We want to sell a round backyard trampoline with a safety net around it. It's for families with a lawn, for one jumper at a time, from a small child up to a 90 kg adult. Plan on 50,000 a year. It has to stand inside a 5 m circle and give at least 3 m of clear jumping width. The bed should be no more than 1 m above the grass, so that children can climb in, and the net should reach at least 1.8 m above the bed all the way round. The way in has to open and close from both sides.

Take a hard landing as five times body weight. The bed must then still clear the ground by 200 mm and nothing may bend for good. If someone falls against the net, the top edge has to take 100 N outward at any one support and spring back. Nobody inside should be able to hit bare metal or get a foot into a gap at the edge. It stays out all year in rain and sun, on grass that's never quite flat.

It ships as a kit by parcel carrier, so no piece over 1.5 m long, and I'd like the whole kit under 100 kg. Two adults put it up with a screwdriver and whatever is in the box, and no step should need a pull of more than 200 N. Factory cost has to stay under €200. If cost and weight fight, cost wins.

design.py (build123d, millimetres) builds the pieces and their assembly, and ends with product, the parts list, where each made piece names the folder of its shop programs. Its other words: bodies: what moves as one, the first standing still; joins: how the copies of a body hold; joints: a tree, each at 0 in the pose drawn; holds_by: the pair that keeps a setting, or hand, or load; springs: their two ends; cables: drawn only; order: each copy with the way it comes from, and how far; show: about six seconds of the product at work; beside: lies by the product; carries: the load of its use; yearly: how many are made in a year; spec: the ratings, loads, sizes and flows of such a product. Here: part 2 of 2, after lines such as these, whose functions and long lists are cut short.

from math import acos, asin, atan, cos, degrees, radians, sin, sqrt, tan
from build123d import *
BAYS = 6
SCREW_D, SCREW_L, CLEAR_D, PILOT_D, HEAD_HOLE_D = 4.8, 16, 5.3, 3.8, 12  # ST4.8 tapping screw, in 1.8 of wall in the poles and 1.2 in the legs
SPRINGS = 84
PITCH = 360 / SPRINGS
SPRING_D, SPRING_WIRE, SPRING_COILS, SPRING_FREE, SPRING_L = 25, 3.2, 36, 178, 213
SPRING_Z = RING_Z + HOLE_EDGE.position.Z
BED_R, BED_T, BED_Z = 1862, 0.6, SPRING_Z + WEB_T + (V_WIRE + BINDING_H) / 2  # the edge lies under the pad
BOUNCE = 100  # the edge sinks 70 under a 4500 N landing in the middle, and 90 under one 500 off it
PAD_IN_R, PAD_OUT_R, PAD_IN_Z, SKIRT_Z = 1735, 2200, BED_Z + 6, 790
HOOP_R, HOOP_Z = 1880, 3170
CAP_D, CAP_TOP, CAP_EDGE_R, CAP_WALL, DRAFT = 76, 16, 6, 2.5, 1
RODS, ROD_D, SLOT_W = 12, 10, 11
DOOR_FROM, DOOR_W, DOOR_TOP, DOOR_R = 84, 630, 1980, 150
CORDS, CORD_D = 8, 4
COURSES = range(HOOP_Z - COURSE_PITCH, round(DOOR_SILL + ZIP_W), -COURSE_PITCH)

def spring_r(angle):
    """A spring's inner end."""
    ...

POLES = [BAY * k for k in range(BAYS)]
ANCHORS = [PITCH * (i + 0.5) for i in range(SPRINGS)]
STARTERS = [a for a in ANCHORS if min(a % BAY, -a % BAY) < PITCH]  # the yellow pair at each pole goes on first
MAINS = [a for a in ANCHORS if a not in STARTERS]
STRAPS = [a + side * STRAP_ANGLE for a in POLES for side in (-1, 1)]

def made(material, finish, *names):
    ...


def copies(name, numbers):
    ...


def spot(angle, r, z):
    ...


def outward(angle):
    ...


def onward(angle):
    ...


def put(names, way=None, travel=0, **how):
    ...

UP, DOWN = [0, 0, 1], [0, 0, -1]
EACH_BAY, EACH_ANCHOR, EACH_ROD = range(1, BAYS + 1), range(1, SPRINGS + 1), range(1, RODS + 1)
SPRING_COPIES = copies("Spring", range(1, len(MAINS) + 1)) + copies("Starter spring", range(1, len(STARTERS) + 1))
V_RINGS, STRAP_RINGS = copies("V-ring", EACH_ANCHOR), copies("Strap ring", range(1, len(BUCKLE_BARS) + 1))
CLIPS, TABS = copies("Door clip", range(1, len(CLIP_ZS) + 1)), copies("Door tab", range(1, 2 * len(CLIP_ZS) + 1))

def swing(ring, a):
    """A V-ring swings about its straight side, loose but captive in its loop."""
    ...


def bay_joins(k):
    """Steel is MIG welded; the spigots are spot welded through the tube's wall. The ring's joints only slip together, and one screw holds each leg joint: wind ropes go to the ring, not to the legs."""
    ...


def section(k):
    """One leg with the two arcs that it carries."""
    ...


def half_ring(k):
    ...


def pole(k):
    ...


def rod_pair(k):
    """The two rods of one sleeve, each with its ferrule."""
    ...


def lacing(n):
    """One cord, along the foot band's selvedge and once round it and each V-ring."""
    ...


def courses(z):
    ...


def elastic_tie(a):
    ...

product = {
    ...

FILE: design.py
    "pieces": {
        # the tube is galvanised inside and out as sold
        **made("structural steel S355", "zinc steel", "Leg arc", "Bridge arc", "Pole box", "Pole socket", "Seat pin", "Gusset", "Tee box", "Tee stub", "Box end", "Notched upright",
               "Plain upright", "Leg base", "Leg spigot", "V-ring", "Strap ring", "Lower pole", "Pole spigot", "Upper pole", "Puller hook", "Puller handle"),
        **made("structural steel S355", "black zinc", "Ferrule"),
        **made("spring steel", "zinc steel", "Spring"),
        "Starter spring": {"folder": "spring", "material": "spring steel", "finish": "yellow zinc"},
        # woven polypropylene bed, polyester webbing, polyethylene-coated covers, polyethylene net and closed-cell foam
        **made("fabric", "black fabric", "Bed", "Binding", "Loop", "Pad strap", "Pole cover", "Net sleeve", "Joint cover", "Middle band", "Foot band"),
        "Door tab": {"folder": "loop", "material": "fabric", "finish": "black fabric"},
        **made("fabric", "white fabric", "Pad liner", "Pad cover", "Seam tape", "Liner tape"),
        **made("fabric", "clear mesh", "Net"),
        **made("foam", "black foam", "Lower foam", "Upper foam"),
        **made("foam", "white foam", "Lower ply", "Tee ply", "Upper ply"),
        **made("PP", "black plastic", "Pole cap"),
        "Screw": {"bought": f"TAPPING {SCREW_D}x{SCREW_L}"},
        "Hoop rod": {"bought": "glass-fibre hoop rod 10 x 984 with a spring button", "material": "glass fibre", "finish": "black plastic", "grams": 145},
        "Zipper": {"bought": "coil zipper No. 8, 1650 long, slider with two pulls", "material": "fabric", "finish": "black fabric", "grams": 60},
        "Door clip": {"bought": "black acetal door clip for 25 mm webbing, side release", "material": "pom", "finish": "black plastic", "grams": 6},
    },
    "bodies": {"frame": ["Leg base-1"], "bed": ["Bed-1", "Binding-1", "Binding-2", *copies("Loop", EACH_ANCHOR)],
               **{ring.lower(): [ring] for ring in V_RINGS}},
    "joins": [
        *[join for k in EACH_BAY for join in bay_joins(k)],
        *[[f"Loop-{n}", f"Binding-{1 + (n > SPRINGS / 2)}", "sew"] for n in EACH_ANCHOR],
        *[[f"Ferrule-{n}", f"Hoop rod-{n}", "glue"] for n in EACH_ROD],
        *[[f"Hoop rod-{n % RODS + 1}", f"Ferrule-{n}", "snap"] for n in EACH_ROD],
        *[[f"Binding-{n}", "Bed-1", "sew"] for n in (1, 2)],
        *[[name, "Net-1", "sew"] for name in ("Middle band-1", "Middle band-2", "Foot band-1", "Foot band-2", "Zipper-1", *TABS)],
        ["Puller hook-1", "Puller handle-1", "weld"],
    ],
    "joints": [
        {"name": "bounce", "type": "slide", "on": "frame", "moves": "bed", "at": [0, 0, BED_Z], "axis": DOWN, "range": [0, BOUNCE], "holds_by": "load"},
        *[swing(ring, a) for ring, a in zip(V_RINGS, ANCHORS)],
    ],
    "springs": [{"copy": name, "from": [V_RINGS[ANCHORS.index(a)].lower(), spot(a, spring_r(a), SPRING_Z)], "to": ["frame", spot(a, spring_r(a) + SPRING_L, SPRING_Z)]}
                for name, a in zip(SPRING_COPIES, MAINS + STARTERS)],
    "cables": [*[lacing(n) for n in range(CORDS)], *[elastic_tie(a + PITCH / 2) for a in STRAPS], *[yarn for z in COURSES for yarn in courses(z)]],
    "order": [
        *[group for k in EACH_BAY for group in section(k)], half_ring(1), half_ring(4),
        put("@half ring 1"), put("@half ring 4", onward(180), 80),
        {"group": "bed", "steps": [
            put("Bed-1"), put("Binding-1", in_place="wound"), put("Binding-2", in_place="wound"),
            put(V_RINGS, UP, 20), put(copies("Loop", EACH_ANCHOR), in_place="threaded")]},
        put("@bed", UP, 50),
        {"group": "puller", "steps": [put("Puller handle-1"), put("Puller hook-1", UP, 20)]}, put("@puller", UP, 20),
        # each spring is hooked into its V-ring, drawn 4 past its place with the puller and dropped into its hole, opposite sides in turn
        put(SPRING_COPIES[len(MAINS):], UP, 40), put(SPRING_COPIES[:len(MAINS)], UP, 40),
        {"group": "pad", "steps": [
            put("Pad liner-1"), *[put(f"Pad liner-{k}", UP, 10) for k in EACH_BAY[1:]], put(copies("Liner tape", EACH_BAY), DOWN, 10),
            *[put(copies(ply, EACH_BAY), UP, 30) for ply in ("Lower ply", "Tee ply")],
            *[put(copies("Upper ply", range(first, 2 * BAYS + 1, 2)), UP, 30) for first in (1, 2)],
            *[put(f"Pad cover-{k}", UP, 130) for k in EACH_BAY], put(copies("Seam tape", EACH_BAY), UP, 130)]},
        put("@pad", UP, 130),
        # straps and rings are sewn to the pad beforehand, and only buckled here
        put(STRAP_RINGS, DOWN, 100), put(copies("Pad strap", range(1, len(STRAPS) + 1)), in_place="threaded"),
        *[step for k in EACH_BAY for step in (pole(k), put(f"@pole {k}", UP, 250), put(f"Screw-{BAYS + k}", outward(POLES[k - 1]), 20))],
        # bands and binding are sewn on flat; the rods go through the sleeves in pairs, and are clipped together in the gaps between these, where the quilted covers then close round the joints
        *[rod_pair(k) for k in EACH_BAY],
        {"group": "net", "steps": [
            put("Net-1"), *[put(f"Middle band-{n}", in_place="wound") for n in (1, 2)],
            put("Zipper-1", in_place="threaded"), put(CLIPS, outward(DOOR_FROM), 20), put(TABS, in_place="threaded"),
            put(copies("Net sleeve", EACH_BAY), UP, 40), *[put(f"@rods {k}", along=f"Net sleeve-{k}") for k in EACH_BAY],
            put(copies("Joint cover", EACH_BAY), in_place="threaded")]},
        put("@net", UP, 2400),
        # the foot bands are sewn to the net beforehand, and only tucked under the pad and laced here
        *[put(f"Foot band-{n}", in_place="threaded") for n in (1, 2)],
    ],
    "beside": ["Puller handle-1", "Puller hook-1"],
    "show": [{"move": {"bounce": depth}, "seconds": seconds} for share in (0.6, 1, 1, 1) for depth, seconds in ((share * BOUNCE, 0.7), (0, 0.8))],
    "carries": [{"on": ["Bed-1"], "newtons": 900}],
    "spec": {"size": [2 * PAD_OUT_R, 2 * PAD_OUT_R, HOOP_Z + CAP_TOP],  # loads: a landing, and one pole's share of a fall against the net
             "loads": [{"on": "Bed-1", "newtons": 4500, "way": DOWN}, {"on": "Pole cap-1", "newtons": 100, "way": outward(0)}]},
}
